Hand-over after the visit to the noodle-kitchen customer

They run small noodle counters and can't staff them late. They want a robot arm that works beside people. It picks up a bowl, carries it level, tips it into a boiling well and brings it back. We expect 600 arms a year.

**The work**
- 4 kg at the tool flange, including everything we hang on it. A full bowl weighs up to 1 kg.
- 900 mm reach. Base and wrist turn at least 300° either way, and every joint reaches 150°/s.
- Back to a taught place within 0.2 mm.
- One bowl every 90 seconds, twelve hours a day.
- It swaps the bowl tool for ladles without a hand touching it. The station builder will make the tool stand and bowl seats to suit us.

**What it meets**
- Bench: four M10 threads on a 148 mm circle and two 6 mm dowels on 122 mm, in a free area 200 mm square.
- Supply: one cable from the control box, 48 V, 220 W in normal work. There is no compressed air.
- Tool flange to ISO 9409-1-50-4-M6, with 24 V at 1 A and signals for later tools, on M8 plugs of eight and five poles.
- Their melamine bowl: 150 mm across, 70 mm high, with a 4 mm wall and a 64 mm foot.

**People and place**
- Steam, broth splashes and wiping down: IP54.
- It stops on touching someone, to ISO/TS 15066. It holds its load when power fails, and staff can free a trapped person by hand.
- Staff teach it by guiding the wrist, and can see across the room whether it is live.
- Two fitters lift it onto the bench: 28 kg at most with its tool.

**Price**
Works cost of 8,500 euros with the bowl tool. They compared us with hiring, so this is firm.

# The design

**What the load asks of each joint**

1. **Six axes.** Five could carry a bowl level, but the direction of tipping would then follow the direction of the arm. The wells stand all round it, so I take six. The upper arm is 429 mm between axes, the forearm 411.5 mm and the wrist offset 106 mm. That puts J6's axis 946 mm from J2's at full stretch.

2. **J2 is the hard joint.** The flange itself can stand 995 mm out, so the 40 N there alone asks for 40 × 0.995 = 40 N m. With the arm's own weight I estimate 132 N m in the worst pose, with the load centred at the flange. At the wrist I take the whole 40 N as hanging in the bowl, and leave out the links' own weight:
   - J4: 0.33 m, 13 N m
   - J5: 0.25 m, 10 N m
   - J6: 0.18 m, 7 N m

**Two joint sizes, three of each**

3. **One large module for J1 to J3 and one small for J4 to J6.** Six different joints would mean six sets of tooling. Six large ones would add over 2 kg at each wrist joint, more than 50 N m at J2. Two sizes give 1,800 of each a year, which pays for casting dies and moulds.

4. **Strain wave gears.** A planetary gear with 3 arc minutes of play moves the flange 0.8 mm at full reach, and 0.2 mm is allowed. The flexspline (200 teeth) is fixed and the circular spline (202) drives the output, so the ratio is 101.
   - Large: 1.6 N m × 101 × 0.8 = 129 N m, and 3,100 rpm / 101 = 184°/s.
   - Small: 0.3 N m × 101 × 0.8 = 24 N m, and 3,800 rpm / 101 = 226°/s.

   A crossed roller bearing carries each output. Magnetic rings on motor and output tell the arm its pose at power-up. They read the same one full turn on, so each drive board stores the turn count and keeps it without power.

5. **Wires through the middle.** Outside hoses would snag people and hold dirt. Each joint has a tube on its axis, with a 19 or 11 mm bore, that turns with the output. Supply and two data pairs run through it and twist, and two stop lines go with them as far as J6's board. Each joint has its own drive board, so one thin bus runs from board to board.

**Holding a bowl when the power fails**

6. **A catch in place of a friction brake.** A friction brake of this size would need 132 / 101 / (2 × 0.2 × 0.017) = 192 N of clamping force, and its magnet would have to pull that back at every start. Here four small springs lift two hardened pins into a four-toothed ratchet on the motor shaft. A solenoid holds them down through a 2:1 lever, and with the cap off a finger can do the same. Most of it is laser-cut sheet, which serves the price.

7. **The ratchet sits in a slip clutch.** Stopping the rotor dead would shock the gear. A 300 N wave spring presses the ratchet between two phenolic pads at a mean radius of 17 mm. At a friction of 0.2 it slips at 2 × 0.2 × 300 × 0.017 × 101 = 206 N m at the joint, and at 0.3 at about 310. That lies above the 132 N m to be held and below the gear's momentary limit of 369.

**Castings that go together from outside**

8. **Hollow A356 links with 4 mm walls.** The upper arm's waist is Ø90. At the clutch's 310 N m its stress is 310,000 / (π × 43² × 4) = 13 MPa, and in the forearm's Ø68 waist it is 24, so the sizes serve stiffness. Housings are cast in permanent dies with a core. Arm tubes and elbow, at 600 each, are sand cast. Housings milled from billet would lose most of the metal and break the price.

9. **Keyhole joints.** Ordinary flange screws would need a driver inside the closed tube. Here eight screws stand half a turn short of tight. The next link goes on over their heads, twists 12° to a dowel and is tightened from the side. A stretched rubber band covers the groove.

10. **Sealing.** Each cap presses on a sponge ring and each spigot on an O-ring. At a turning seam the band's lip runs on a land of the housing.

**Changing tools and gripping without air**

11. **J6 does the locking.** An electric lock would need another sealed drive, and J6 can already twist. A bayonet with lugs 14 and 9 mm wide enters one way only and turns 90°. Disc springs draw the faces together with 340 N. With the full 40 N pulling on it, tilting the tool off its rim at 30.7 mm takes (340 − 40) × 0.0307 = 9.2 N m, and that load at 0.18 m gives 7.2. A tapered pin drops in at the end, and a peg on the tool stand pushes it back.

12. **A sprung hook.** Powered fingers would have to span 150 mm, and their motor would sit in the steam and eat into the 4 kg. The bowl stands by its foot in a tray, between two cheeks, and the hook holds its rim with 24 N along the shank. That is 24 × cos 30° = 21 N along the bowl's axis, against 10 N for a full bowl upside down. A dropped bowl can scald, so the spring holds twice the bowl's weight, which takes 2 × 10 / cos 30° = 23 N; with 15 N only 13 would stand against the 10. The spring has 23 working coils of 1 mm wire and fills 40 mm of the rod's bore. Open, it gives 38 N at 8 × 38 × 6.5 × 1.23 / (π × 1³) = 770 MPa. In 30 mm it would be stiffer and reach about 920. A rod stands out under the tray. Lowered onto the floor of a bowl seat, it opens the hook by 10 mm.

13. **The wrist's end** carries three buttons, a light ring, the two M8 sockets and the ISO flange.

**How the pieces are made**
- Housings, base: A356, cast, machined at the seats, painted.
- Caps: PC-ABS, moulded. Bands: nitrile rubber, moulded.
- Output flanges, bearing plates, cable tubes: 6061, turned.
- Motor shafts: 42CrMo4, turned, hardened, seats ground.
- Brake parts: sheet steel, laser cut, bent where needed.
- Bayonet, lock pin, clamp plate: 420 stainless, hardened, the bayonet at its lugs only.
- Hook and gripper body: 6061, milled, hard anodised. Tray: 5052 sheet, bent.
- Bought: motors, gears, bearings, seals, solenoids, code rings, wave and disc springs, sockets, screws.

**Assembly and service**
1. Bond the stator into the housing. Build the shaft with its rear bearing, bearing plate, seal and rotor, and slide it in.
2. Add flexspline and output bearing, and tighten the twelve gear screws. Mesh the circular spline, then press on the wave generator and front bearing.
3. Screw on the output flange with its cable tube.
4. From the cap side add brake, clutch, boards and tie plate, and plug in motor, brake and encoders.
5. Hang the joints and links outward from the base, threading, plugging and tying the bus as you go.
6. Fit dust rings, bands and caps, then changer and tool.

For service, the cap gives access to boards and brake. The tool flange comes 55 mm off with its wires still tied.

**Check against the brief**
- Reach 900 mm: met, 946 mm to J6's axis.
- 4 kg: missed for a continuous hold in the worst pose, where J2 needs an estimated 132 N m and is rated 129. A load centred beyond the flange adds to that. Its peak is 157, so short holds are covered. J1 to J3 share a module, so all three need a motor of 1.9 N m, for 1.9 × 101 × 0.8 = 154 N m. It will be longer, heavier and dearer, and the large housing must grow with it.
- Speed 150°/s: met, 180 and 225.
- Turning 300°: met, ±360° at base and wrist. Only software limits the travel; there are no hard stops.
- 0.2 mm: to be tested.
- Duty: to be tested. J2's gear is rated 87 N m for full life, so long work at full stretch will shorten it. How far must be worked out from the counter's real moves and loads before release.
- Bench: met for the foot, which is Ø176 and matches the holes. Missed at the cable: its socket stands out to 91 mm from the axis, so the plug will reach past the free area. Can the customer leave room for it there? If not, the socket must move further into the base and take an angled plug, as a straight one would still reach past. Whether the angled one stays inside is to be checked.
- 48 V, 220 W: the voltage is met, the power to be tested.
- Tool flange, plugs and 24 V: met, with 1.5 A.
- Bowl: met on size. With 21 N against 10, holding it in quick moves is to be tested. The rod meets the floor 30° off its axis, so opening takes an estimated 65 N against a 38 N spring. That push also twists the tool with 65 × 0.092 = 6 N m against the lock pin, whose hold is to be tested. Wear and the spring's life are to be tested.
- Hands-free tool change: to be tested with the stand.
- IP54: to be tested. The gear's output side has no shaft seal, only the front bearing's own seals and an O-ring.
- Stopping on touch: to be tested. Force is judged from motor current. At 180°/s J2 swings the flange at up to 3.1 m/s, too fast to strike anyone, so beside people the controller caps the speed at what measured contact forces allow, and each trip takes longer. Whether a bowl still fits into 90 seconds has to be timed at that speed.
- Holding without power: met at a standstill, with, on new pads, at least 206 N m at the large joints and 37 at the small. The ratchet may turn a quarter turn first, which is 0.9° at J2 or 15 mm at full reach. Catching at full speed is to be tested.
- Freeing by hand: missed without a tool. A finger releases the catch, but the cap's three or four screws must come out first. Each cap needs a sunk, sealed push button that frees the catch only while pressed, because a freed arm sinks. Its room has to be worked out: over the raised plunger of the small module the cap leaves 9 mm for a stroke of 5, a return spring and the seal. The model has neither these buttons nor the stronger motors nor the moved socket. All three changes must be made before release, the socket's unless the customer leaves room for the plug.
- Hand guiding and a visible state: provided by buttons and light ring, to be tried with staff.
- 28 kg: to be weighed. The budget is 23.7 kg, and the parts as drawn add up to an estimated 25.7. Motors a fifth heavier in J1 to J3 add 3 × 0.87 × 0.2 = 0.5 kg, and their longer housings a little more.
- 8,500 euros: not costed, so not shown. Quotes are needed before release, with the dearer motors and the release buttons included. Two shared modules, castings and the sheet-metal brake serve it.

design.py (build123d, millimetres) builds the pieces and their assembly, and ends with product, the parts list, where each made piece names the folder of its shop programs. Its other words: bodies: what moves as one, the first standing still; joins: how the copies of a body hold; joints: a tree, each at 0 in the pose drawn; flexible: thin and springy; stops: copies that meet at the end of a range; couples: gears, screws, belts and cables; followers: pushed along until they touch; springs: their two ends; order: each copy with the way it comes from, and how far; show: about six seconds of the product at work; stands: false if it is held, hung or bolted down; mounted: what a wall, door or bench holds; prop: only held or worked on; yearly: how many are made in a year; spec: the ratings, loads, sizes and flows of such a product; drives: what moves each axis; tools: tool points with their payload; harnesses: wires and cables with their ends, holds and runs, cut to length; tolerances: datums, sizes and fits that matter, by piece. Part 1 of 4:

FILE: design.py
"""Six-axis collaborative arm, 900 mm reach, with a tool changer and a bowl hook for a noodle station."""

import functools
import math
from collections import defaultdict

from build123d import *


# Links
SHOULDER_HEIGHT = 145.2
UPPER_ARM = 429
FOREARM = 411.5
FOREARM_STEP = 129.7

BASE_TURN = 125
POSE = (81, 7.5, 113, 48.5, 13, 11)
TRAVEL = (360, 360, 155, 360, 360, 360)

# Threads: pitch, tap drill, clearance hole
THREADS = {2: (0.4, 1.6, 2.4), 2.5: (0.45, 2.05, 2.9), 3: (0.5, 2.5, 3.4), 4: (0.7, 3.3, 4.5), 5: (0.8, 4.2, 5.5), 6: (1, 5, 6.6)}
RUN_OUT = 1.6  # pitches of thread past a screw's tip, and of drilled hole past the thread
PLAY = 0.02  # off the radius of spigots and bonded seats
GRIP, BEARING_GRIP = 0.015, 0.006  # on the radius of a pressed seat
BEARING_PLAY = 0.006  # on the radius of an outer ring's H7 seat
PIN_GRIP = 0.02  # holes for pressed pins are reamed so much under size
LEAD_IN = 0.5
EDGE, SHAFT_EDGE = 0.3, 0.15

# Both joint modules. z runs along the axis toward the cap, x through the side port.
FACE_SCREWS = [quarter + a for quarter in range(0, 360, 90) for a in (30, 60)]
GEAR_SCREWS = [15 + a for a in range(0, 360, 30)]
SPLINE_SCREWS = [22.5 * k for k in range(16)]
GEAR_DOWEL_AT, GEAR_DOWEL, GEAR_DOWEL_DEPTH = 180, 16, 5
REGISTER = 2  # the circular spline's pilot in the inner race
TWIST = 12  # a face goes on over the heads of its screws, and is turned so far into the keyholes
KEY_AT = 90  # the dowel that ends this turn in its slot
GAUGE_D, GAUGE_DEPTH = 2, 4
SPIGOT, SOCKET = 3.5, 4
FACE_CORD, CRUSH = 1, 1.4  # the O-ring of each face, and the chamfer that squeezes it by 18 %
FACE_CORD_IN = CRUSH * (1 - math.sqrt(0.5))
# The O-rings of the gear's grease chamber, as cord and groove (width, depth)
GEAR_CORD, GEAR_GROOVE = 1.5, (2, 1.15)  # under the circular spline and on both sides of the flexspline's brim, squeezed by 23 %
BEARING_CORD, BEARING_GROOVE = 1, (1.3, 0.83)  # round both shaft bearings, whose outer rings they keep from creeping, 17 %
PILOT_CORD, PILOT_CRUSH = 0.6, 0.85  # in a chamfer round the circular spline's pilot, 17 %
PILOT_CORD_IN = PILOT_CRUSH * (1 - math.sqrt(0.5))
RATIO = 101  # 202 teeth on the circular spline, 200 on the fixed flexspline
RIBS, RIB = (-50, -25, 0, 25, 50), 4  # in the side port
# The dust ring bridges the screws' slot from the flange to a land on the housing, and the stretched band presses it on both.
# Beside it the band's lip runs on that land, and closes the ring's split
BAND_GAP, BAND_LAND, TUBE_LAND = 0.3, 2, 1.4
BAND_LIP, LIP_FLAT, LIP_GRIP = 0.6, 0.3, 0.2
BAND_STRETCH = 0.02  # a band is drawn as moulded, so much smaller than it sits
DUST_RING, DUST_RING_WRAP = 0.5, 358
SEAM_GAP = 0.15
CAP_STEP, CAP_FLARE = 0.35, 0.25
CAP_POCKET = 7.5
CAP_FLOOR, POST_SOCKET, CAP_WASHER = 2, 1.2, 0.5
CORD, GROOVE, GROOVE_DEPTH, GROOVE_IN = 2, 2, 1.2, 1.7  # the cap's sponge O-ring, squeezed by 0.65
SEAL_WIDTH, SEAL_GRIP, SEAL_LIP = 4, 0.1, 0.3
WASHER = 1.2  # working height of the front bearing's wave washer
PRESSED_IN = 0.2
CLIP, CLIP_WALL, CLIP_GROOVE, CLIP_DEPTH, CLIP_LAND = 0.6, 1.5, 0.7, 0.35, 2  # spiral retaining rings
STUD, BRAKE_STUD, STUD_HOLE = 6, 10, 5  # of the standoffs
TUBE_WALL, TUBE_STEP = 1.5, 0.5
TUBE_FOOT_LIMITS = (0, 0.015)  # on the diameter of the cable tube's pressed foot
BUSH, BUSH_PLAY, BUSH_SCREWS = 4, 0.02, (0, 180)  # steadies the cable tube over the encoder

# Brake and board stack, by height above the brake disc
BRAKE_TURN = 30
LUGS, LUG_WIDTH = (0, 120, 228), 12
GUIDES = (45, 135, 225, 315)
CATCHES = (0, 180)
DISC, BRACKET, SLIDER, LEVER, RATCHET, TIE_PLATE, BOARD = 3, 1.5, 3, 1.2, 2, 1, 1.6
TIE_TAB, TIE_ROOM, TIE_SLOT = 5, 2.4, (1.4, 3)
# The slip clutch on the motor shaft: keyed plate, wave spring, keyed plate, pad, ratchet, pad, keyed plate, retaining ring.
# The code ring sits beyond the retaining ring, clear of the clutch's force and torque.
CLUTCH_Z, PRELOAD, CLUTCH_SPRING, PAD, CODE_RING = 0.4, 1.5, 6, 1, 3.5
CLUTCH_TURNS = 5
RATCHET_Z = CLUTCH_Z + 2 * PRELOAD + CLUTCH_SPRING + PAD
CLUTCH_TOP = RATCHET_Z + RATCHET + PAD + PRELOAD
MOTOR_RING_Z = CLUTCH_TOP + CLIP
SET_SCREW = 4
BRAKE_STROKE = 2.5  # of the catch pins; the lever halves the solenoid's stroke
GUIDE_D, GUIDE_HOLE, GUIDE_LENGTH, GUIDE_THREAD, GUIDE_HEAD = 4, 4.2, 8, 3, (6, 1.5)
CATCH_D, CATCH_LENGTH, CATCH_CLEAR = 4, 8, 0.7
SPRING_D, SPRING_WIRE, SPRING_FREE = 5.6, 0.3, 9.5  # four of them lift with 1.5 N, and 2.7 N when held down
SPRING_SEAT_D, SPRING_SEAT = 5.8, 1  # a counterbore in the sliding plate centres each on a flat floor
SLIDER_Z = GUIDE_LENGTH - SLIDER - BRAKE_STROKE
SPRING_FITTED = SLIDER_Z + SPRING_SEAT
LEVER_TOP, LEVER_RING = 11, 3.5
PIVOT_D, PIVOT_Z, PIVOT_LENGTH = 2.5, 5.5, 16
EAR = 6
BEND = 1
LEVER_HALF = PIVOT_LENGTH / 2 - BRACKET - 0.3
SOLENOID, SOLENOID_Z, SOLENOID_SCREWS, SOLENOID_THREAD = (12, 11, 20), 17.5, (5, 15), 3.1
STANDOFFS = (19, 9, 6)
SENSOR_Z = BRACKET + STANDOFFS[0]
DRIVE_Z = SENSOR_Z + BOARD + STANDOFFS[1]
TIE_Z = DRIVE_Z + BOARD + STANDOFFS[2]
OUTPUT_RING_Z = SENSOR_Z + BOARD + 1.5  # each code ring runs 0.5 from its sensor
CODE_TRACKS = 3.6  # from the master track in to the nonius track, as on the iC-MU and iC-MU150 sensors

# Sockets of the small drive board (x, y, turn): power to the port and to the tube, signals in and out, brake, sensors
SOCKETS = {"J1": (17.5, 21, 30), "J2": (-21, 2.5, 90), "J3": (7, 30.5, 0), "J4": (1, 18.5, 0), "J6": (-4.25, 31, 30), "J7": (19, -4, 90)}
WRIST_SOCKET = (-39, 3, 90)  # the large board's fused outlet
BRIDGE_AT = 222
XT30_POLES, MICRO_FIT_POLES = (2, 1), (1, 2)  # the pins of plus and minus; an XT30 has its "-" moulded beside pin 1
END_SOCKETS = {"J1": (13, -3.5, 0), "J2": (12, 6, 90), "J3": (-10, 14, 0), "J4": (-2, -13, 0), "J5": (-10, 1.5, 90)}


class Large:
    """The module of J1, J2 and J3."""

    name = "Large"
    r, belly = 58, 60.5
    face, mouth, top, port = -80, -64, 79, 66
    seam, crease, seam_reach = (-5.4, 35, 65), (16, 47.3, 68), 70  # heights behind, on and before the axis
    cap_edge, cap_wall, dish, dish_depth = 10, 2.4, (38, 46), 4
    posts, post_r, post = (45, 135, 225, 315), 51.5, 70
    flange, rim, band, band_wall = 9, 8, 1.5, 2.5
    screw, screw_length, screw_r, screw_washer = 5, 20, 50, (9, 1)
    dowel, dowel_length, dowel_depth = 4, 12, 7
    spigot_r, boss_r, boss = 44, 16, 6
    neck_r, throat_r, keyhole = 43, 37, 9.7  # the ends of the arm tube
    gear_r, spline_r, cup_r, spline = 55, 42.5, 31.4, 11
    race, brim, shoulder = (-60.5, -39.5), 3, -32
    spline_cord_r, brim_cord_r = 33, 45.5  # inside the O-rings
    gear_screw, case_screw_r, case_screw, spline_screw_r, spline_screw = 4, 51, 35, 38.5, 25
    bearing, ring_r, rear_bearing, seal_r, hub_r = (15, 21, 7), (16.9, 19.2), -44.5, 18.5, 25
    washer = (4, 0.4, 2.7, 50)  # waves, thickness, free height, newtons as fitted
    stator_r, stator_bore_r, stack, winding = 42.5, 26.5, (-27, -5), 4
    tube_r, liner, cam_r, flats = 11, (1, 6), 16, 26
    deck, room_r = 0, 55
    window, window_x, port_wall = (-8, 34, 26), 46.5, 58.5
    motor_leads = (36, -13)
    disc_r, guide_r, lug_r, lever_r, toe_r = 33, 24.5, 46, 42, 33
    # At the pads' friction of 0.2 to 0.3 the ratchet slips at 205 to 310 N m at the joint: J2 holds up to 132, and the gear bears 369 for a moment.
    clutch_spring = (3.5, 0.6, 11, 300)  # 0.3 of wear costs 6 %
    board_r, notch, code_r = 52, (36, -20, 10), 28
    sensor, pole_pairs, pole = "iC-MU", 64, 1.28  # of the code rings' master track
    spread, bridge_r = 1.33, 22  # of the drive board's sockets
    ties = (9, 17)  # the cable ties' heights over the tie plate, at the cable tube and at the side port
    rated, peak, speed = 129, 157, 180  # N m behind a gear that passes 80 %, and degrees a second


class Small:
    """The module of J4, J5 and J6."""

    name = "Small"
    r, belly = 42.5, 44.8
    face, mouth, top, port = -57, -46.5, 59, 49
    seam, crease, seam_reach = (-9, 28, 48), (7.6, 33.5, 50.2), 55
    cap_edge, cap_wall, dish, dish_depth = 6.5, 2.2, (28, 33.5), 2
    posts, post_r, post = (60, 180, 300), 36.5, 55
    flange, rim, band, band_wall = 5, 3.5, 1.2, 2
    screw, screw_length, screw_r, screw_washer = 3, 12, 36.5, (6, 0.5)
    dowel, dowel_length, dowel_depth = 3, 8, 4
    spigot_r, boss_r, boss = 32, 10, 4.5
    neck_r, throat_r, keyhole = 31.5, 26, 6.7
    gear_r, spline_r, cup_r, spline = 40, 30, 21.9, 8.5
    race, brim, shoulder = (-44.5, -28), 2.5, -22.5
    spline_cord_r, brim_cord_r = 22.5, 32.5
    gear_screw, case_screw_r, case_screw, spline_screw_r, spline_screw = 3, 37, 30, 27, 20
    bearing, ring_r, rear_bearing, seal_r, hub_r = (10, 13.5, 4), (11.3, 12.4), -31.5, 13, 17
    washer = (4, 0.3, 2, 22)
    stator_r, stator_bore_r, stack, winding = 30, 17.5, (-19, -7), 3
    tube_r, liner, cam_r, flats = 7, (0.5, 4), 10.6, 16.6
    deck, room_r = -3, 39.7
    window, window_x, port_wall = (-7, 24, 20), 33.5, 43.3
    motor_leads = (25.5, -10.5)
    disc_r, guide_r, lug_r, lever_r, toe_r = 25, 17.5, 33, 30, 24.5
    clutch_spring = (3.5, 0.3, 11, 85)  # the ratchet slips at 37 to 56 N m at the joint, and the gear bears 108 for a moment
    board_r, notch, code_r = 38.5, (25.5, -16, 8), 17
    sensor, pole_pairs, pole = "iC-MU150", 32, 1.5
    spread, bridge_r = 1, 16.5
    ties = (4, 4)
    rated, peak, speed = 24, 54, 225


for size in (Large, Small):
    size.seat = size.face + size.flange  # the circular spline stands here
    size.plate = size.race[1] + size.brim  # the bearing plate's underside
    size.front_bearing = size.seat - size.bearing[2]
    size.register_r = size.cup_r + 2.1
    size.tail_r = size.bearing[0] - 1  # of the motor shaft under clutch and code ring
    size.brake = size.deck + DISC
    size.clutch_r, size.eye_r, size.slider_r = (size.guide_r + more for more in (-5, -4, 4.5))
    size.sensor_r = size.pole_pairs * size.pole / math.pi - CODE_TRACKS / 2
    size.sensor_eye_r = size.tube_r + 1  # the cable tube's room in the sensor board
    size.bush_screw_r, size.bush_r = size.tube_r + 2.2, size.tube_r + 4.5
    size.band_width = size.mouth - size.face - size.rim
    size.land_r = size.r - size.band - DUST_RING
    size.dust_width = size.band_width - BAND_GAP - BAND_LIP
    size.spline_head = size.face - SPIGOT + size.gear_screw + 1.3
    size.face_thread = size.screw_length - size.screw_washer[1] - size.flange
    size.case_thread = size.case_screw - (size.shoulder - size.race[0])
    size.spline_thread = size.spline_screw - (size.seat + size.spline - size.spline_head)

# Arm tubes: radius at distances from the waist
TUBE_SHELL, TUBE_PLAY = 4, 0.05
UPPER_WAIST = ((0, 45), (55, 48.3), (90, 52.6), (112, 55.6))
FORE_WAIST = ((0, 34), (55, 35.5), (100, 38.8))
ELBOW_END = 66
UPPER_TUBE = UPPER_ARM - 2 * Large.port
FORE_TUBE = FOREARM - ELBOW_END - Small.port

# Elbow: how far its back lies from the corner where its two faces would meet, every 15 degrees
ELBOW_BACK = (124, 120, 111, 102, 95)
ELBOW_DROP = FOREARM_STEP + Large.face
ELBOW_FLANGES = (17, 12)

# Base
FOOT_R, FOOT = 88, 4.5
BASE_HEIGHT = SHOULDER_HEIGHT + Large.face
BOLTS, BOLT_R, BOLT_HOLE = (45, 135, 225, 315), 74, 11
POCKET_AT, POCKET_R, POCKET_FLOOR = 81, 19, 10
BASE_DOWELS, BASE_DOWEL_R, BASE_DOWEL, BASE_DOWEL_DEPTH = (45, 225), 61, 6, 5
BASE_WALL, DRAFT = 6, 2
FLAT_X, INLET_Z, INLET_D, INLET_THREAD, INLET_PINS = 73, 21.5, 16, 9, 8
COVER_R, COVER, COVER_DEPTH, COVER_SCREW_R = 56, 1.5, 4, 52
GASKET_R, GASKET, GASKET_ROOM = (44.5, 48), 2, 1.4
TIE_MOUNT_X, TIE_MOUNT, TIE_FOOT, TIE_STUDS = 29, 5, 1.5, (-8, 8)

# End module, along J6 from its crossing with J5
END_BODY, LIGHT_RING, END_FRONT, TOOL_FACE = -94.5, 3.5, -107, -113
END_EDGE = 4
BLIND_WIDTH, BLIND_WALL = 48, 2  # the end body closes the light ring beside the two buttons
END_SCREWS, END_SCREW_R, END_SCREW_HEAD = (45, 135, 225, 315), 37, -103.5
END_DOWELS, END_DOWEL_LENGTH, SLEEVE_D, RING_LIP = (0, 180), 12, 5, 1.6
BUTTONS, BUTTON_Z, BUTTON_D, BEZEL = (-116, 125, 75), -79, 10, 13
PORTS, PORT_Z, PORT_HEXAGON = (-160, 155), -71, (12, 3)
PORT_D, PORT_SEAT_R, PORT_SPOT = 10, 41.5, 18  # the spot face takes a 12 mm socket spanner, 17 across
M8_THREAD, M8_DEPTH, M8_INSERT = 8, 7, 5.3  # the inside M8 x 1 and the contact carrier of a socket to IEC 61076-2-104
PANEL_PITCH = 0.75
SEAT_R = 40.5
END_BOARD_R, END_FLOOR, END_BOARD_SCREWS, END_BOARD_SCREW_R = 29, -100, (90, 210, 330), 21
END_BOARD_Z = END_FLOOR + STANDOFFS[2]
END_POST = 15
BRACKET_Z = END_BOARD_Z + BOARD + END_POST
BRACKET_END, BRACKET_TIE, BRACKET_NOTCH = 4, 9, (1.4, 3)  # the tie lies in the bracket's waist
SERVICE_LOOP = ((-3, -8, -67), (-14, -10, -66), (-22, 2, -66), (-17, 15, -67), (-6, 19, -71))  # lets the tool flange come 55 off with its wires tied
# ISO 9409-1-50-4-M6
TOOL_R, TOOL_SCREWS, TOOL_SCREW_R, TOOL_RECESS_R, TOOL_RECESS, TOOL_DOWEL = 31.5, (45, 135, 225, 315), 25, 15.75, 5, 6
TOOL_ZONE = 0.025  # position of pilot and dowel hole

# Tool changer
ADAPTER, BAYONET, LOCK_PLATE, DOCK_RING, GRIPPER = 10, 12, 10, 15, 43
TOOL_EDGE = 0.8
CHANGER_SCREWS, CHANGER_DOWEL_AT, CHANGER_DOWEL = (20, 110, 200, 290), 85, (4, 16)
STEM_R, NECK_R, PILOT_R, PILOT = 12, 11.7, 20, 2
NECK_RELIEF = 1.5  # rounds the root of the hardened lugs
CONE_R, CONE_ANGLE = 14.5, 30  # centres the tool
DOCK_PILOT_R, DOCK_PILOT, DOCK_GAP = 29, 1.5, 0.1  # the lock plate is centred and seated on the dock ring's pilot, with its skirt clear
DOCK_DOWEL, DOCK_DOWEL_R, DOCK_DOWEL_AT, DOCK_DOWEL_DEPTH = (3, 24), 26, 65, 4.5  # clocks lock plate, dock ring and gripper body
LOCK_FLOOR = LOCK_PLATE - DOCK_PILOT
LUG_R, LUG, LUG_WIDTHS, LUG_ROUND, LUG_ROOT = 18, 16.5, (14, 9), 3.5, 4.2  # unequal, so that the tool goes on one way only
RAMP, RAMP_ANGLE, RAMP_FROM = 0.8, 15, 12.2  # on each lug's leading edge, hardened and run in food-grade grease
CAM_END, CAM_LENGTH, CAM_WIDTH = 70, 7.5, 6  # the clamp plate's own ramps lie flat on the lugs' so many degrees before the lock
GATE_PLAY, GATE_LEAD, GATE_ENDS, GATE_ROUNDS = 0.7, 1.5, (22.4, 20), (6, 3.5)
CLAMP, CLAMP_SIDE, CLAMP_ROUND, CLAMP_EYE_R, CLAMP_POCKET, CLAMP_PLAY = 2, 42, 8, 14.3, 2.7, 0.2
CLAMP_LIFT = 0.5  # the ramps lift the clamp plate so far against its disc springs, which draw the tool home with 340 N
STACK_X, STACK_DISC, STACK = 19.5, (10, 5.2, 0.4), 2.1  # four discs in series, 2.8 high when free
STOP_PIN, STOP_DEPTH, STOP_X = (4, 20), 10, 12.5
DOCK_HOLE, DOCK_MOUTH = 8, 7
DOCK_LEAD = 8  # of the dock ring's cone, which doesn't lock the pin at a friction under 0.45
# The lock pin, along its axis from the wide lug's end. Its tapered nose wedges in the dock ring
LOCK_D, LOCK_TAPER, LOCK_SEAT, LOCK_SEAT_D = 8, 8, 4, 6.2
LOCK_OUT, LOCK_STROKE, LOCK_BACK, LOCK_NECK_D, LOCK_NECK_ROUND = 3.5, 3.7, -17, 4.5, 0.5
KEEPER, KEEPER_AT = (2.5, 12), (3.6, -12)
LOCK_SPRING_D, LOCK_WIRE, LOCK_SPRING, LOCK_SPRING_FREE = 7, 0.7, 10, 14.5  # 8 N, and 15 N when pushed back

# Bowl hook. x points at the bowl, y down, z along J6 away from the wrist.
HOLLOW_R, HOLLOW = 25, 22  # leaves a wall of 3.4 over the bore of the hook's spring
SHANK, SHANK_END = (-12, 12), 100
JAW_STROKE, JAW_SPARE, JAW_PLAY = 10, 2, 0.2  # the hook slides up the shank to open, and has travel to spare on the rim
HOOK_AT, HOOK_R, HOOK_WIDTH, HOOK_SHIFT = (32 + JAW_PLAY, 80), 20, 40, 8
HOOK_WALL, HOOK_BACK, HOOK_HOLLOW = 4, 11.5, 14
TONGUE, TONGUE_ROUND, TONGUE_Y, TONGUE_END = (10, 16), 3, 88, -7  # of the hook, in the shank's window
ROD_D, ROD_X, ROD_TOP, ROD, ROD_ROUND = 8, 3, 58, 130, 3
ROD_NECK_D, ROD_NECK, HOOK_SCREW = 6.5, 4.2, (4, 6)  # the hook's set screw stands in this groove
JAW_SPRING_D, JAW_WIRE, JAW_SPRING, JAW_SPRING_FREE = 7.5, 1, 40, 57.5  # 23 working coils: 24 N on the rim, and 38 N when open
TRAY_SCREWS, TRAY_SCREW_Z, TRAY_SCREW = (66, 92), 31, 12
BOWL_R, BOWL_HEIGHT, BOWL_WALL, BOWL_FLARE = 75, 70, 4, 22
BOWL_FOOT_R, BOWL_FOOT = 32, 4
BOWL_TILT, HOOK_REACH = 30, 24
HEEL, HEEL_END, RIM_GROOVE = 8.5, 10, (8, 3)  # the rim lies in a groove of the hook's heel
RELIEF_AT = 64  # from the bowl's axis: beside the hook's web the groove opens into the arches
TRAY, TRAY_TOP, TRAY_R, TRAY_HOLE_R = 4, 58, 44, 33
NOSE_ARC = 120  # the tray leads with its whole thickness, fully rounded
ROD_PASS = 9  # the rod runs in the shank above the window and in the tray, and passes the shank's end freely
CHEEK_AT, CHEEK_ANGLE, CHEEK, CHEEK_WIDTH = 49.5, 90 - BOWL_FLARE, 27, 30  # two cheeks hold the bowl from the sides

UP = (Align.CENTER, Align.CENTER, Align.MIN)
DOWN = (Align.CENTER, Align.CENTER, Align.MAX)


def polar(r, angle):
    return r * math.cos(math.radians(angle)), r * math.sin(math.radians(angle))


def circle_of(r, angles, z=0):
    return [(*polar(r, a), z) for a in angles]


def frame(origin, x, z):
    return Location(Plane(origin=origin, x_dir=x, z_dir=z))


def facing_down(points):
    return [Pos(p) * Rot(180, 0, 0) for p in points]


def broken(points):
    """An outline with a chamfer at each corner that has a third number."""
    out = []
    for k, p in enumerate(points):
        if len(p) == 2:
            out.append(p)
            continue
        for q in (points[k - 1], points[(k + 1) % len(points)]):
            share = p[2] / math.dist(p[:2], q[:2])
            out.append((p[0] + (q[0] - p[0]) * share, p[1] + (q[1] - p[1]) * share))
    return out


def at_radius(vertices, r):
    return [v for v in vertices if abs(math.hypot(v.X, v.Y) - r) < 0.01 and min(abs(v.X), abs(v.Y)) > 1]


def half_section(points):
    """The half section of a round piece, from its corners (radius, z)."""
    return Face(Wire.make_polygon([(-r, 0, z) for r, z in broken(points)]))


def ring_section(inner, outer, low, high, edge=0):
    return half_section([(r, z, edge) if edge else (r, z) for r, z in ((inner, low), (outer, low), (outer, high), (inner, high))])


def thread_depth(d, engaged):
    return engaged + RUN_OUT * THREADS[d][0]


def drill_depth(d, engaged):
    return engaged + 2 * RUN_OUT * THREADS[d][0]


def bore(places, d, depth):
    with Locations(*places):
        Cylinder(d / 2, depth, align=DOWN, mode=Mode.SUBTRACT)


def tap(places, d, engaged):
    """Blind threads for screws that go in so far."""
    bore(places, d, thread_depth(d, engaged))
    bore(places, THREADS[d][1], drill_depth(d, engaged))


def ream(places, d, depth, under=0):
    """Blind dowel holes, with the pilot's room below."""
    bore(places, d - under, depth)
    bore(places, d - 0.2, depth + 1)


def gauge_notch(j, at):
    """Half of the hole in a seam that takes a gauge pin when the two faces are in line."""
    with BuildSketch(Plane(at), mode=Mode.PRIVATE) as half:
        with Locations((j.r, 0)):
            SlotOverall(2 * GAUGE_DEPTH, GAUGE_D)
            Rectangle(4 * GAUGE_DEPTH, GAUGE_D, align=(Align.CENTER, Align.MAX), mode=Mode.SUBTRACT)
    revolve(half.sketch, Axis.X.located(at), mode=Mode.SUBTRACT)


def joint_face(j, at):
    """The tapped side of a joint face: socket for the spigot and its O-ring, eight threads and the key's hole. z points out of it."""
    bore([at], 2 * j.spigot_r, SOCKET)
    with Locations(at):
        Cone(j.spigot_r, j.spigot_r + CRUSH, CRUSH, align=DOWN, mode=Mode.SUBTRACT)
    tap([at * Pos(p) for p in circle_of(j.screw_r, FACE_SCREWS)], j.screw, j.face_thread)
    ream([at * Pos(polar(j.screw_r, KEY_AT))], j.dowel, j.dowel_depth, PIN_GRIP)
    gauge_notch(j, at)


def keyhole_eyes(j):
    return circle_of(j.screw_r, [a + TWIST for a in FACE_SCREWS])


def keyhole_slots(j):
    """The slots of the eight screws and of the key, which all run the same way round."""
    with BuildSketch(mode=Mode.PRIVATE) as slots:
        for angle, width in [*((a, THREADS[j.screw][2]) for a in FACE_SCREWS), (KEY_AT, j.dowel + 0.1)]:
            SlotArc(Edge.make_three_point_arc(*circle_of(j.screw_r, (angle, angle + TWIST / 2, angle + TWIST))), width)
    return slots.sketch


def keyhole_face(j, at):
    """The other side of a joint face, in the frame of the tapped side."""
    extrude(at * keyhole_slots(j), j.flange, dir=Plane(at).z_dir, mode=Mode.SUBTRACT)
    bore([at * eye for eye in facing_down(keyhole_eyes(j))], j.keyhole, j.flange)
    gauge_notch(j, at)


def port_face(j):
    return frame((j.port, 0, 0), (0, 0, 1), (1, 0, 0))


# ---------------------------------------------------------------- housings and caps


def barrel_radius(j, z):
    middle, half = (j.top - j.cap_edge + j.mouth) / 2, (j.top - j.cap_edge - j.mouth) / 2
    return j.belly - (j.belly - j.r) * ((z - middle) / half) ** 2


def seam_arc(j, heights):
    return Edge.make_three_point_arc(*[(x, 0, z) for x, z in zip((-j.seam_reach, 0, j.seam_reach), heights)])


@functools.cache
def seam_circle(j):
    arc = seam_arc(j, j.seam)
    return arc.arc_center.X, arc.arc_center.Z, arc.radius


def seam_height(j, x):
    cx, cz, radius = seam_circle(j)
    return cz + math.sqrt(radius**2 - (x - cx) ** 2)


def rim_point(j, angle, inside):
    """The point of the cap's seam at that angle, so far inside the skin."""
    z = j.seam[1]
    for _ in range(4):
        x, y = polar(barrel_radius(j, z) - inside, angle)
        z = seam_height(j, x)
    return Vector(x, y, z)


def above(j, heights, lift=0):
    """All that lies on the cap's side of a slanted line."""
    with BuildPart() as room:
        with BuildSketch(Plane.XZ):
            with BuildLine():
                arc = ThreePointArc(*[(x, z + lift) for x, z in zip((-j.seam_reach, 0, j.seam_reach), heights)])
                Polyline(arc @ 1, (j.seam_reach, j.top + 20), (-j.seam_reach, j.top + 20), arc @ 0)
            make_face()
        extrude(amount=j.seam_reach, both=True)
    return room.part


def barrel(j, inside=0):
    heights = (j.mouth, 0, j.top - j.cap_edge)
    with BuildPart() as body:
        with BuildSketch(Plane.XZ):
            with BuildLine():
                arc = ThreePointArc(*[(inside - barrel_radius(j, z), z) for z in heights])
                Polyline(arc @ 1, (0, heights[2]), (0, heights[0]), arc @ 0)
            make_face()
        revolve(axis=Axis.Z)
    return body.part


def saddle(j):
    """The side port, which flares from its round face and runs out tangent to the barrel."""
    rails = []
    for angle in range(-90, 270, 10):
        c, s = polar(1, angle)
        c, s = (v / (c**4 + s**4) ** 0.25 for v in (c, s))
        out = Vector(*polar(1, 86 * c))
        high, low = rim_point(j, 86 * c, 0).Z - 0.4, -j.mouth - 0.8
        z = s * (high + low) / 2 + s * s * (high - low) / 2
        end = out * (barrel_radius(j, z) - 0.05) + Vector(0, 0, z)
        normal = (out + Vector(0, 0, barrel_radius(j, z - 0.5) - barrel_radius(j, z + 0.5))).normalized()
        lip = Vector(0, end.Y, end.Z).normalized() * j.r
        start, corner = lip + Vector(j.port, 0, 0), lip + Vector(math.sqrt(barrel_radius(j, lip.Z) ** 2 - lip.Y**2), 0, 0)
        back = corner - end
        rails.append((start, start + (corner - start) * 0.6, end + (back - normal * back.dot(normal)) * 0.6, end))
    rows = [[a * (1 - t) ** 3 + b * 3 * t * (1 - t) ** 2 + c * 3 * t * t * (1 - t) + d * t**3 for a, b, c, d in rails] for t in (k / 8 for k in range(9))]
    rows.append([Vector(0, p.Y, p.Z) * 0.8 for p in rows[-1]])
    wires = [Wire([Edge.make_spline(row, periodic=True, parameters=list(range(len(row) + 1)))]) for row in rows]
    return Solid(Shell([Face(wires[0]), *Shell.make_loft(wires[:-1]).faces(), *Shell.make_loft(wires[-2:], True).faces(), Face(wires[-1])]))


@functools.cache
def housing_skin(j):
    with BuildPart() as skin:
        add(barrel(j))
        add(saddle(j))
    return skin.part


@functools.cache
def port_room(j):
    """The ribbed pocket in the side port and the cable window, both as cast."""
    low, high, width = j.window
    with BuildPart() as room:
        with BuildSketch(Plane.YZ):
            Circle(j.spigot_r - 1.5)
            for angle in RIBS:
                Rectangle(2 * j.spigot_r, RIB, rotation=angle, mode=Mode.SUBTRACT)
            Circle(j.boss_r + 4.5)
        extrude(amount=j.port - SOCKET - 0.5)
        with BuildSketch(Plane.YZ.offset(j.port - SOCKET - 0.5)):
            Circle(j.spigot_r - 1.5)
        extrude(amount=2 * SOCKET)
        Cylinder(j.port_wall, 4 * j.r, rotation=(0, 0, 180), mode=Mode.SUBTRACT)
        with BuildSketch(Plane.YZ.offset(j.window_x)):
            with Locations((0, (low + high) / 2)):
                RectangleRounded(width, high - low, 5)
        extrude(amount=j.port - j.window_x)
    return room.part


def housing_bores(j):
    """Gear seat, stator seat, the deck for the brake and the room for the boards."""
    return [(j.gear_r, j.mouth), (j.gear_r, j.shoulder), (j.stator_r, j.shoulder, LEAD_IN), (j.stator_r, j.stack[1]),
            (j.stator_r - 1, j.stack[1]), (j.stator_r - 1, j.deck), (j.room_r, j.deck), (j.room_r, j.top)]


def land_section(j):
    """The collar at the housing's mouth on which the dust ring and the band's lip run."""
    return [(j.gear_r, j.mouth - BAND_LAND, EDGE), (j.land_r, j.mouth - BAND_LAND, SHAFT_EDGE), (j.land_r, j.mouth), (j.gear_r, j.mouth)]


def rim_line(j, inside, lift):
    points = [rim_point(j, a, GROOVE_IN) + Vector(*polar(GROOVE_IN - inside, a), lift) for a in range(0, 360, 15)]
    return Edge.make_spline(points, periodic=True, parameters=list(range(len(points) + 1)))


def rim_groove(j):
    """The O-ring's round-bottomed groove in the slanted rim."""
    r = GROOVE / 2
    section = [(-r, 3), *[polar(r, a) for a in range(180, 361, 30)], (r, 3)]
    lines = [Wire([rim_line(j, GROOVE_IN + u, r - GROOVE_DEPTH + v)]) for u, v in section]
    return Solid(Shell([*Shell.make_loft(lines[1:-1]).faces(), *Shell.make_loft(lines[-2:] + lines[:2], True).faces()]))


def housing(j):
    with BuildPart() as piece:
        add(housing_skin(j))
        add(above(j, j.seam), mode=Mode.SUBTRACT)
        revolve(half_section([(0, j.mouth), *housing_bores(j), (0, j.top)]), Axis.Z, mode=Mode.SUBTRACT)
        revolve(half_section(land_section(j)), Axis.Z)
        add(rim_groove(j), mode=Mode.SUBTRACT)
        add(port_room(j), mode=Mode.SUBTRACT)
        joint_face(j, port_face(j))
        tap(facing_down(circle_of(j.case_screw_r, GEAR_SCREWS, j.shoulder)), j.gear_screw, j.case_thread)
        ream(facing_down(circle_of(j.case_screw_r, [GEAR_DOWEL_AT], j.shoulder)), j.dowel, GEAR_DOWEL_DEPTH, PIN_GRIP)
        tap(circle_of(j.post_r, j.posts, j.deck), 3, STUD)
        tap(board_holes(j, j.deck), 2.5, BRAKE_STUD - DISC - BRACKET)
    return piece.part


def cap_body(j, inside):
    """The cap's outer shape with its round edge and dished crown, or the room so far inside it."""
    low, edge = seam_height(j, -j.belly) - 2, j.top - j.cap_edge
    sunk = max(inside - CAP_STEP, 0)
    side = [(barrel_radius(j, z) + flare - inside, z) for z, flare in ((low, CAP_FLARE), ((low + edge) / 2, 0), (edge, 0))]
    crown = [(j.dish[1] + sunk / 4, j.top - sunk), (j.dish[0] + sunk / 4, j.top - j.dish_depth - sunk), (0, j.top - j.dish_depth - sunk)]
    with BuildPart() as body:
        with BuildSketch(Plane.XZ.rotated((0, 0, 180))) as half:
            with BuildLine():
                ThreePointArc(*side)
                round_edge = RadiusArc(side[2], (j.r - CAP_STEP - j.cap_edge, j.top - sunk), -(j.cap_edge - sunk + 0.4))
                Polyline(round_edge @ 1, *crown, (0, low), side[0])
            make_face()
            fillet([v for v in half.vertices() if any(abs(v.X - r) < 0.01 for r, _ in crown[:2])], 4)
        revolve(axis=Axis.Z)
    return body.part


def screw_bay(j, grow, floor):
    """The drafted bay of one cap screw, open to the side."""
    with BuildPart() as bay:
        with BuildSketch(Plane.XY.offset(floor)):
            SlotCenterPoint((j.post_r + 8, 0), (j.post_r, 0), CAP_POCKET + 2 * grow)
        extrude(amount=14, taper=-DRAFT)
    return bay.part


@functools.cache
def cap_outside(j):
    with BuildPart() as body:
        add(cap_body(j, 0))
        add(above(j, j.crease), mode=Mode.SUBTRACT)
        add(cap_body(j, CAP_STEP))
        add([Rot(0, 0, a) * screw_bay(j, 0, j.deck + j.post + CAP_FLOOR) for a in j.posts], mode=Mode.SUBTRACT)
    return body.part


@functools.cache
def cap_inside(j):
    post_top = j.deck + j.post
    with BuildPart() as room:
        add(cap_body(j, CAP_STEP + j.cap_wall))
        add([Rot(0, 0, a) * screw_bay(j, 1.2, post_top - POST_SOCKET) for a in j.posts], mode=Mode.SUBTRACT)
        with Locations(*circle_of(j.post_r, j.posts, post_top)):
            Cone(3.2, 3, POST_SOCKET, align=DOWN)
            Cylinder(THREADS[3][2] / 2, CAP_FLOOR, align=UP)
    return room.part


def cap(j):
    with BuildPart() as piece:
        add(cap_outside(j))
        add(cap_inside(j), mode=Mode.SUBTRACT)
        add(above(j, j.seam, SEAM_GAP), mode=Mode.INTERSECT)
    return piece.part


def cap_ring(j):
    path = rim_line(j, GROOVE_IN, CORD / 2 - GROOVE_DEPTH).trim(0, 0.5)
    with BuildPart() as piece:
        with BuildSketch(Plane(path @ 0, z_dir=(0, 1, 0))):
            Circle(CORD / 2)
        sweep(path=path)
        mirror(about=Plane.XZ)
    return piece.part


def o_ring(r, cord):
    """r: to the middle of its cord."""
    with BuildPart() as piece:
        Torus(r, cord / 2)
    return piece.part


def face_ring(j):
    return o_ring(j.spigot_r + FACE_CORD_IN, FACE_CORD)


def gear_ring(inner_r):
    return o_ring(inner_r + GEAR_CORD / 2, GEAR_CORD)


def bearing_ring(j):
    return o_ring(j.bearing[1] + BEARING_GROOVE[1] / 2, BEARING_CORD)


def pilot_ring(j):
    return o_ring(j.register_r + PILOT_CORD_IN, PILOT_CORD)


def band_section(j):
    seat_r, width = j.r - j.band, j.band_width - BAND_GAP
    inner = seat_r * (1 - BAND_STRETCH)
    outer, lip = inner + j.band_wall, inner - DUST_RING - LIP_GRIP
    return [(outer, 0), (outer, width), (lip, width), (lip, width - LIP_FLAT), (inner, j.dust_width), (inner, 0)]


def band(j):
    with BuildPart() as piece:
        revolve(half_section(band_section(j)), Axis.Z)
    return piece.part


def dust_ring(j):
    with BuildPart() as piece:
        revolve(ring_section(j.land_r, j.r - j.band, 0, j.dust_width), Axis.Z, DUST_RING_WRAP)
    return piece.part


# ---------------------------------------------------------------- arm tubes, elbow and base


def waist_line(j, waist, length, inside=0):
    half = [*waist, (length / 2 - j.rim - j.band_width, j.r)]
    return Edge.make_spline([(r - inside, -z) for z, r in half[:0:-1]] + [(r - inside, z) for z, r in half])


def waisted(j, waist, length):
    """The body of an arm tube between its bands."""
    line = waist_line(j, waist, length)
    with BuildPart() as body:
        with BuildSketch(Plane.XZ):
            with BuildLine():
                add(line)
                Polyline(line @ 1, (0, (line @ 1).Y), (0, (line @ 0).Y), line @ 0)
            make_face()
        revolve(axis=Axis.Z)
    return body.part


def tube_room(j, waist, length):
    """The cored inside of an arm tube, narrowing to a throat under each screw groove."""
    throat, end = length / 2 - j.rim - j.band_width - 3, length / 2 + SPIGOT + 1
    share = (j.r - j.throat_r) / (2 * throat)
    line = waist_line(j, waist, length, TUBE_SHELL).trim(share, 1 - share)
    with BuildPart() as room:
        with BuildSketch(Plane.XZ):
            with BuildLine():
                add(line)
                TangentArc(line @ 1, (j.throat_r, throat), tangent=line % 1)
                TangentArc(line @ 0, (j.throat_r, -throat), tangent=-(line % 0))
                Polyline((j.throat_r, throat), (j.throat_r, end), (0, end), (0, -end), (j.throat_r, -end), (j.throat_r, -throat))
            make_face()
        revolve(axis=Axis.Z)
    return room.part


def tube_end(j):
    """Spigot, flange, band seat and screw groove of an arm tube; z counts inward from its face."""
    seat_r, shoulder = j.r - j.band, j.rim + j.band_width
    return [(0, -SPIGOT), (j.spigot_r - TUBE_PLAY, -SPIGOT, LEAD_IN), (j.spigot_r - TUBE_PLAY, 0), (j.r, 0, EDGE), (j.r, j.rim), (seat_r, j.rim), (seat_r, j.flange),
            (j.neck_r, j.flange), (j.neck_r, shoulder - TUBE_LAND), (j.land_r, shoulder - TUBE_LAND), (j.land_r, shoulder), (0, shoulder)]


def tube_faces(length):
    return Pos(0, 0, -length / 2), Pos(0, 0, length / 2) * Rot(180, 0, 0)


def arm_tube(j, waist, length):
    with BuildPart() as piece:
        add(waisted(j, waist, length))
        for end in tube_faces(length):
            revolve(end * half_section(tube_end(j)), Axis.Z)
            keyhole_face(j, end)
        add(tube_room(j, waist, length), mode=Mode.SUBTRACT)
    return piece.part


def make_upper_arm():
    return arm_tube(Large, UPPER_WAIST, UPPER_TUBE)


def make_forearm():
    return arm_tube(Small, FORE_WAIST, FORE_TUBE)


ELBOW_TOP, ELBOW_FACE = Rot(0, 0, 180), frame((ELBOW_END, 0, -ELBOW_DROP), (0, 0, -1), (1, 0, 0))


@functools.cache
def elbow_body(inside=0):
    backs = (ELBOW_END + Large.r, *ELBOW_BACK, ELBOW_DROP + Small.r)
    first, last = ELBOW_END - Large.r, ELBOW_DROP - Small.r
    with BuildPart() as body:
        for k, back in enumerate(backs):
            share = k / (len(backs) - 1)
            crook = first + (last - first) * share - 2.5 * math.sin(math.pi * share)
            with BuildSketch(Pos(ELBOW_END, 0, 0) * Rot(0, -90 * share, 0) * Pos(-(back + crook) / 2, 0, 0)):
                Circle((back - crook) / 2 - inside)
        loft()
    return body.part


@functools.cache
def elbow_room(past=1):
    """The cored inside of the elbow, with a throat through each flange."""
    with BuildPart() as room:
        add(elbow_body(TUBE_SHELL))
        with Locations((ELBOW_END - ELBOW_FLANGES[1], 0, -ELBOW_FLANGES[0])):
            Box(200, 200, 200, align=(Align.MAX, Align.CENTER, Align.MAX), mode=Mode.INTERSECT)
        for at, j, flange in zip((Location(), ELBOW_FACE), (Large, Small), ELBOW_FLANGES):
            with Locations(at * Pos(0, 0, past)):
                Cylinder(j.spigot_r - 1.5, flange + past + 1, align=DOWN)
    return room.part


def make_elbow():
    with BuildPart() as piece:
        add(elbow_body())
        add(elbow_room(), mode=Mode.SUBTRACT)
        joint_face(Large, ELBOW_TOP)
        joint_face(Small, ELBOW_FACE)
    return piece.part


def base_casting(stock=0):
    """The cone with its bolt pockets, socket flat, cable well and lightening pockets; stock is added to both faces."""
    lean = math.tan(math.radians(DRAFT))
    rise, well_r = BASE_HEIGHT - POCKET_FLOOR + stock, Large.spigot_r - 1.5
    slope = (FOOT_R - Large.r) / (BASE_HEIGHT - FOOT)
    roof, outer, inner = 42, FOOT_R - BASE_WALL, well_r + BASE_WALL + 1
    with BuildPart() as hollows:
        revolve(half_section([(inner - 3 * lean, -3), (outer + 3 * lean, -3), (outer - FOOT * lean, FOOT), (outer - (roof - FOOT) * slope, roof, 2), (inner + roof * lean, roof, 2)]), Axis.Z)
        with Locations(*circle_of(POCKET_AT - 6, BOLTS, -3)):
            Cone(POCKET_R + BASE_WALL + 6, POCKET_R + BASE_WALL + 6 + 50 * lean, 50, align=UP, mode=Mode.SUBTRACT)
        with BuildSketch(Plane.XY.offset(-3)):
            with Locations((FLAT_X, 0)):
                Rectangle(FLAT_X, FOOT_R)
        extrude(amount=50, taper=-DRAFT, mode=Mode.SUBTRACT)
    with BuildPart() as body:
        skin = [(FOOT_R + (FOOT + stock) * lean, -stock), (FOOT_R, FOOT), (Large.r - stock * slope, BASE_HEIGHT + stock)]
        revolve(half_section([*skin, (well_r - stock * lean, BASE_HEIGHT + stock), (well_r + (BASE_HEIGHT + stock) * lean, -stock)]), Axis.Z)
        with Locations(*circle_of(POCKET_AT, BOLTS, POCKET_FLOOR)):
            Cone(POCKET_R, POCKET_R + rise * lean, rise, align=UP, mode=Mode.SUBTRACT)
        with Locations(Pos(FLAT_X, 0, INLET_Z) * Rot(0, -DRAFT, 0) * Pos(0, 0, POCKET_FLOOR - INLET_Z)):
            Box(30, FOOT_R, rise, align=(Align.MIN, Align.CENTER, Align.MIN), mode=Mode.SUBTRACT)
        add(hollows.part, mode=Mode.SUBTRACT)
    return body.part


INLET = Pos(FLAT_X, 0, INLET_Z) * Rot(0, 90 - DRAFT, 0)


def make_base():
    with BuildPart() as piece:
        add(base_casting())
        joint_face(Large, Pos(0, 0, BASE_HEIGHT))
        bore(circle_of(BOLT_R, BOLTS, POCKET_FLOOR), BOLT_HOLE, POCKET_FLOOR)
        bore(facing_down(circle_of(BASE_DOWEL_R, BASE_DOWELS)), BASE_DOWEL, BASE_DOWEL_DEPTH)
        bore(facing_down([(0, 0, 0)]), 2 * COVER_R + 1, COVER_DEPTH)
        bore(facing_down([(0, 0, COVER_DEPTH)]), 2 * GASKET_R[1] + 0.5, GASKET_ROOM)
        tap(facing_down(circle_of(COVER_SCREW_R, BOLTS, COVER_DEPTH)), 3, 6 - COVER)
        bore([INLET], INLET_D, INLET_THREAD + 3)
        bore([INLET], INLET_D - 1.5, FLAT_X / 2)
    return piece.part


def make_base_cover():
    with BuildPart() as piece:
        with BuildSketch():
            Circle(COVER_R)
            with Locations(*circle_of(COVER_SCREW_R, BOLTS)):
                Circle(THREADS[3][2] / 2, mode=Mode.SUBTRACT)
        extrude(amount=COVER)
        bore([(TIE_MOUNT_X, y, COVER) for y in TIE_STUDS], 3, COVER)
    return piece.part


def make_base_gasket():
    return ring(*GASKET_R, 0, GASKET)

# ---------------------------------------------------------------- drive train


def flange_outside(j):
    """From the cable tube's boss, over spigot and rim, to the lip that centres the circular spline."""
    return [(j.boss_r, j.face - j.boss, LEAD_IN), (j.boss_r, j.face - SPIGOT), (j.spigot_r - PLAY, j.face - SPIGOT, LEAD_IN), (j.spigot_r - PLAY, j.face),
            (j.r, j.face, EDGE), (j.r, j.face + j.rim), (j.land_r, j.face + j.rim), (j.land_r, j.seat), (j.spline_r + 2, j.seat), (j.spline_r + 2, j.seat + 2)]


def flange_inside(j):
    """From that lip, through the pocket in which the front bearing slides, to the cable tube's seat."""
    pocket, seat_r, tube = j.front_bearing - WASHER, j.bearing[1] + BEARING_PLAY, j.tube_r - TUBE_STEP
    return [(j.spline_r, j.seat + 2, EDGE), (j.spline_r, j.seat), (seat_r, j.seat, EDGE), (seat_r, pocket), (tube, pocket, SHAFT_EDGE), (tube, j.face - j.boss)]


def bearing_groove(j, low):
    """Radius and flanks of the O-ring's groove round the shaft bearing that stands at that height."""
    (width, depth), middle = BEARING_GROOVE, low + j.bearing[2] / 2
    return j.bearing[1] + depth, middle - width / 2, middle + width / 2


def cut_gear_groove(r, z, side):
    """The groove of an O-ring in the face at that height; side: 1 upward, -1 downward."""
    width, depth = GEAR_GROOVE
    revolve(ring_section(r, r + width, *sorted((z, z + side * depth))), Axis.Z, mode=Mode.SUBTRACT)


def output_flange(j):
    with BuildPart() as piece:
        revolve(half_section(flange_outside(j) + flange_inside(j)), Axis.Z)
        revolve(ring_section(j.bearing[1] - 1, *bearing_groove(j, j.front_bearing)), Axis.Z, mode=Mode.SUBTRACT)
        cut_gear_groove(j.spline_cord_r, j.seat, -1)
        bore(circle_of(j.spline_screw_r, SPLINE_SCREWS, j.seat), THREADS[j.gear_screw][2], j.flange)
        bore(circle_of(j.spline_screw_r, SPLINE_SCREWS, j.spline_head), SOCKET_HEADS[j.gear_screw][0] + 0.5, j.flange)
        keyhole_face(j, Pos(0, 0, j.face))
    return piece.part


def gear_holes(j, top, depth):
    """The holes for the screws and the dowel that hold the gear in the housing."""
    bore(circle_of(j.case_screw_r, GEAR_SCREWS, top), THREADS[j.gear_screw][2], depth)
    bore(circle_of(j.case_screw_r, [GEAR_DOWEL_AT], top), j.dowel + 0.1, depth)


def clip_seats(j):
    """Groove radius, the way out of it, and the underside of each retaining ring: on both rings of the rear bearing, and over the clutch."""
    inner, outer, width = j.bearing
    return {"shaft": (inner - CLIP_DEPTH, 1, j.rear_bearing + width), "bore": (outer + CLIP_DEPTH, -1, j.rear_bearing - CLIP),
            "clutch": (j.tail_r - CLIP_DEPTH, 1, j.brake + CLUTCH_TOP)}


def clip_groove(j, seat):
    """Its radius and its two flanks. The ring bears on the flank away from what it holds."""
    r, out, z = clip_seats(j)[seat]
    low = z + CLIP - CLIP_GROOVE if out > 0 else z
    return r, low, low + CLIP_GROOVE


def cut_clip_groove(j, seat):
    r, low, high = clip_groove(j, seat)
    revolve(ring_section(r, r + clip_seats(j)[seat][1], low, high), Axis.Z, mode=Mode.SUBTRACT)


def retaining_ring(j, seat):
    r, out, z = clip_seats(j)[seat]
    return ring(*sorted((r, r + out * CLIP_WALL)), z, z + CLIP)


def plate_outside(j):
    return [(j.hub_r, j.rear_bearing - CLIP_LAND, LEAD_IN), (j.hub_r, j.plate), (j.gear_r - PLAY, j.plate, EDGE), (j.gear_r - PLAY, j.shoulder, LEAD_IN)]


def plate_inside(j):
    """The shaft seal's seat, a web, and the seat into which the rear bearing slides."""
    seal, bearing, web_r, seat_r = j.shoulder - SEAL_WIDTH, j.rear_bearing + j.bearing[2], j.seal_r - 1, j.bearing[1] + BEARING_PLAY
    return [(j.seal_r, j.shoulder, EDGE), (j.seal_r, seal), (web_r, seal), (web_r, bearing), (seat_r, bearing), (seat_r, j.rear_bearing - CLIP_LAND, EDGE)]


def bearing_plate(j):
    with BuildPart() as piece:
        revolve(half_section(plate_outside(j) + plate_inside(j)), Axis.Z)
        cut_clip_groove(j, "bore")
        revolve(ring_section(j.bearing[1] - 1, *bearing_groove(j, j.rear_bearing)), Axis.Z, mode=Mode.SUBTRACT)
        cut_gear_groove(j.brim_cord_r, j.plate, 1)
        gear_holes(j, j.shoulder, j.shoulder - j.plate)
    return piece.part


def shaft_steps(j):
    """Radius, start and end of the seats for front bearing, wave generator, collar, rear bearing and seal, rotor, and clutch with code ring."""
    r = j.bearing[0]
    radii = (r + BEARING_GRIP, j.cam_r + GRIP, j.ring_r[0], r + BEARING_GRIP, r - 0.5 - PLAY, j.tail_r - PLAY)
    ends = (j.front_bearing, j.seat, j.seat + j.spline - 0.5, j.rear_bearing, j.stack[0], j.brake + CLUTCH_Z, j.brake + MOTOR_RING_Z + CODE_RING)
    return list(zip(radii, ends, ends[1:]))


def motor_shaft(j):
    steps = shaft_steps(j)
    _, shoulder, end = steps[-1]
    with BuildPart() as piece:
        corners = [p for r, low, high in steps for p in ((r, low), (r, high))]
        corners = [(*p, SHAFT_EDGE) if k in (0, 2, 7, 11) else p for k, p in enumerate(corners)]
        revolve(half_section([(j.tube_r + 0.5, steps[0][1]), *corners, (j.tube_r + 0.5, end)]), Axis.Z)
        for seat in ("shaft", "clutch"):
            cut_clip_groove(j, seat)
        with Locations(*[(side * (j.flats / 2 + 1), 0, shoulder) for side in (-1, 1)]):
            Box(2, 2 * j.cam_r, end - shoulder, align=UP, mode=Mode.SUBTRACT)
    return piece.part


def tube_seats(j):
    """Radius, end and shoulder of the cable tube's pressed foot, and of its neck for code ring and bush."""
    r = j.tube_r - TUBE_STEP
    return (r + GRIP, j.face - j.boss, j.front_bearing - WASHER), (r - PLAY, j.brake + TIE_Z - 0.7, j.brake + OUTPUT_RING_Z)


def cable_tube(j):
    (foot_r, low, foot), (neck_r, high, neck) = tube_seats(j)
    bore_r = j.tube_r - TUBE_WALL
    with BuildPart() as piece:
        revolve(half_section([(bore_r, low, EDGE), (foot_r, low, EDGE), (foot_r, foot), (j.tube_r, foot), (j.tube_r, neck), (neck_r, neck), (neck_r, high, EDGE), (bore_r, high, EDGE)]), Axis.Z)
    return piece.part


def tube_bush(j):
    bore_r = j.tube_r - TUBE_STEP + BUSH_PLAY
    with BuildPart() as piece:
        revolve(half_section([(bore_r, 0, EDGE), (j.bush_r, 0, EDGE), (j.bush_r, BUSH), (bore_r, BUSH)]), Axis.Z)
        bore(circle_of(j.bush_screw_r, BUSH_SCREWS, BUSH), 2, BUSH)
    return piece.part


def tube_liner(j):
    """The wires leave the cable tube over its rounded mouth."""
    (wall, length), outer, mouth = j.liner, j.tube_r - TUBE_WALL, j.face - j.boss
    with BuildPart() as piece:
        revolve(half_section([(outer - wall, mouth - wall), (j.tube_r + 1, mouth - wall), (j.tube_r + 1, mouth), (outer + 2 * GRIP, mouth),
                              (outer + 2 * GRIP, mouth - wall + length, EDGE), (outer - wall, mouth - wall + length)]), Axis.Z)
        fillet(piece.edges().group_by(Axis.Z)[0].sort_by(SortBy.LENGTH)[0], 1.5 * wall)
    return piece.part


def ring(inner, outer, low, high, edge=0):
    with BuildPart() as piece:
        revolve(ring_section(inner, outer, low, high, edge), Axis.Z)
    return piece.part


def raceway(j, gap):
    middle, roller = sum(j.race) / 2, j.brim + 0.5
    return [(j.spline_r + gap, middle - roller), (j.spline_r + gap + roller, middle), (j.spline_r + gap, middle + roller)]


def outer_race(j):
    low, high = j.race
    with BuildPart() as piece:
        revolve(half_section([(j.gear_r - PLAY, low, EDGE), (j.spline_r + 0.5, low), *raceway(j, 0.05), (j.spline_r + 0.5, high), (j.gear_r - PLAY, high, EDGE)]), Axis.Z)
        cut_gear_groove(j.brim_cord_r, high, -1)
        gear_holes(j, high, high - low)
    return piece.part


def inner_race(j):
    low, high = j.seat + j.spline, j.race[1]
    recess = low + REGISTER + EDGE
    with BuildPart() as piece:
        revolve(half_section([(j.cup_r + 1, recess), (j.register_r, recess), (j.register_r, low, PILOT_CRUSH), (j.spline_r, low), *raceway(j, 0), (j.spline_r, high), (j.cup_r + 1, high, 1)]), Axis.Z)
        bore(facing_down(circle_of(j.spline_screw_r, SPLINE_SCREWS, low)), j.gear_screw, j.spline_thread + 2)
    return piece.part


def circular_spline(j):
    """Its pilot centres it, and with it the output flange, on the crossed roller bearing."""
    top, pilot_r = j.seat + j.spline, j.register_r - PLAY / 2
    with BuildPart() as piece:
        revolve(ring_section(j.cup_r + 0.3, j.spline_r - PLAY, j.seat, top, EDGE), Axis.Z)
        revolve(half_section([(j.cup_r + 1, top), (pilot_r, top), (pilot_r, top + REGISTER, EDGE), (j.cup_r + 1, top + REGISTER)]), Axis.Z)
        bore(circle_of(j.spline_screw_r, SPLINE_SCREWS, top), THREADS[j.gear_screw][2], j.spline)
    return piece.part


def flexspline(j):
    wall, mouth, crown = 0.6, j.seat + 0.5, j.plate - 0.5
    with BuildPart() as piece:
        revolve(half_section([(j.cup_r - wall, mouth), (j.cup_r, mouth), (j.cup_r, crown - wall, 1), (j.spline_r + 2, crown - wall), (j.spline_r + 2, j.race[1]),
                         (j.gear_r - PLAY, j.race[1]), (j.gear_r - PLAY, j.plate), (j.spline_r + 2, j.plate), (j.spline_r + 2, crown), (j.cup_r - wall, crown, 1.4)]), Axis.Z)
        gear_holes(j, j.plate, j.brim)
    return piece.part


def wave_generator(j):
    return ring(j.cam_r, j.cup_r - 0.9, j.seat + 0.8, j.seat + j.spline - 0.5, EDGE)


def shaft_bearing(j, outer):
    inner_r, outer_r = (j.ring_r[1], j.bearing[1]) if outer else (j.bearing[0], j.ring_r[0])
    with BuildPart() as piece:
        revolve(ring_section(inner_r, outer_r, 0, j.bearing[2], 0.2), Axis.Z)
        if outer:
            revolve(ring_section(j.ring_r[0] + 0.03, inner_r, 0.4, j.bearing[2] - 0.4), Axis.Z)
    return piece.part


def wave_ring(inner, outer, low, height, waves, strip):
    rise = height - strip + PRESSED_IN
    wave = lambda r, z: [(*polar(r, a), z + rise * math.sin(math.radians(waves * a / 2)) ** 2) for a in range(0, 360, 15)]
    lines = [Wire([Edge.make_spline(wave(r, low + z), periodic=True, parameters=list(range(25)))]) for r, z in ((inner, 0), (outer, 0), (outer, strip), (inner, strip))]
    return Solid(Shell([face for a, b in zip(lines, lines[1:] + lines[:1]) for face in Shell.make_loft([a, b], True).faces()]))


def wave_washer(j):
    """Its crests press on the front bearing's outer ring."""
    return wave_ring(j.ring_r[1], j.bearing[1] - 0.3, j.front_bearing - WASHER, WASHER, *j.washer[:2])


def shaft_seal(j):
    low, r, outer = j.shoulder - SEAL_WIDTH, j.bearing[0], j.seal_r + SEAL_GRIP
    with BuildPart() as piece:
        revolve(half_section([(outer, low, EDGE), (outer, j.shoulder), (r + 0.6, j.shoulder), (r - SEAL_LIP, low + 1), (r + 0.7, low + 0.6), (r + 1.5, j.shoulder - 1),
                         (j.seal_r - 1, j.shoulder - 1), (j.seal_r - 1, low)]), Axis.Z)
    return piece.part


def stator(j):
    low, high = j.stack
    with BuildPart() as piece:
        revolve(ring_section(j.stator_bore_r, j.stator_r - PLAY, low, high, EDGE), Axis.Z)
        revolve(ring_section(j.stator_bore_r + 1.5, j.stator_r - 1.5, low - j.winding, high + j.winding, 1.5), Axis.Z)
        with Locations((0, 0, low)), PolarLocations(j.stator_bore_r, 18):
            Box(2, 1.5, high - low, align=UP, mode=Mode.SUBTRACT)
    return piece.part


def rotor(j):
    low, high = j.stack
    with BuildPart() as piece:
        revolve(ring_section(j.bearing[0] - 0.5, j.stator_bore_r - 0.5, low, high), Axis.Z)
        with Locations((0, 0, low)), PolarLocations(j.stator_bore_r - 1, 16):
            Box(3, 1, high - low, align=UP, mode=Mode.SUBTRACT)
    return piece.part


def on_code_ring(r):
    """A place on the axis of a code ring's set screw; z points outward."""
    return frame((-r, 0, CODE_RING / 2), (0, 1, 0), (-1, 0, 0))


def code_ring(j, bore_r):
    with BuildPart() as piece:
        revolve(ring_section(bore_r, j.code_r, 0, CODE_RING, SHAFT_EDGE), Axis.Z)
        bore([on_code_ring(j.code_r)], 2, j.code_r)
    return piece.part


# ---------------------------------------------------------------- brake and boards


def flap(at, way, width, height, thickness):
    """A flap bent up square from a sheet on z = 0. Its bend starts at that point and leads the way of that angle."""
    with BuildPart() as piece:
        with BuildSketch(Plane.XZ):
            with Locations((0, BEND + thickness)):
                Circle(BEND + thickness)
                Circle(BEND, mode=Mode.SUBTRACT)
            Rectangle(BEND + thickness, BEND + thickness, align=Align.MIN, mode=Mode.INTERSECT)
            with Locations((BEND, BEND + thickness)):
                Rectangle(thickness, height - BEND - thickness, align=Align.MIN)
        extrude(amount=width / 2, both=True)
    return Pos(at) * Rot(0, 0, way) * piece.part


def brake_flaps(j):
    """Two ears for the lever's pivot and, across the shaft, the solenoid's upright: start, way, width, height."""
    x = PIVOT_LENGTH / 2 - BRACKET - BEND
    ears = [((side * x, -j.lever_r), 90 - side * 90, EAR, PIVOT_Z + EAR / 2) for side in (1, -1)]
    return ears + [((0, j.lever_r + SOLENOID[1] / 2 - BEND), 90, SOLENOID[1], SOLENOID_Z + SOLENOID[2] - 1)]


def lugged_ring(j, eye_r):
    """The outline of brake disc and bracket, which the standoffs clamp to the deck."""
    with BuildSketch() as outline:
        Circle(j.disc_r)
        for lug in circle_of(j.lug_r, LUGS):
            SlotCenterPoint(Vector(lug) * 0.8, lug, LUG_WIDTH)
        Circle(eye_r, mode=Mode.SUBTRACT)
        with Locations(*circle_of(j.lug_r, LUGS)):
            Circle(THREADS[2.5][2] / 2, mode=Mode.SUBTRACT)
    return outline.sketch
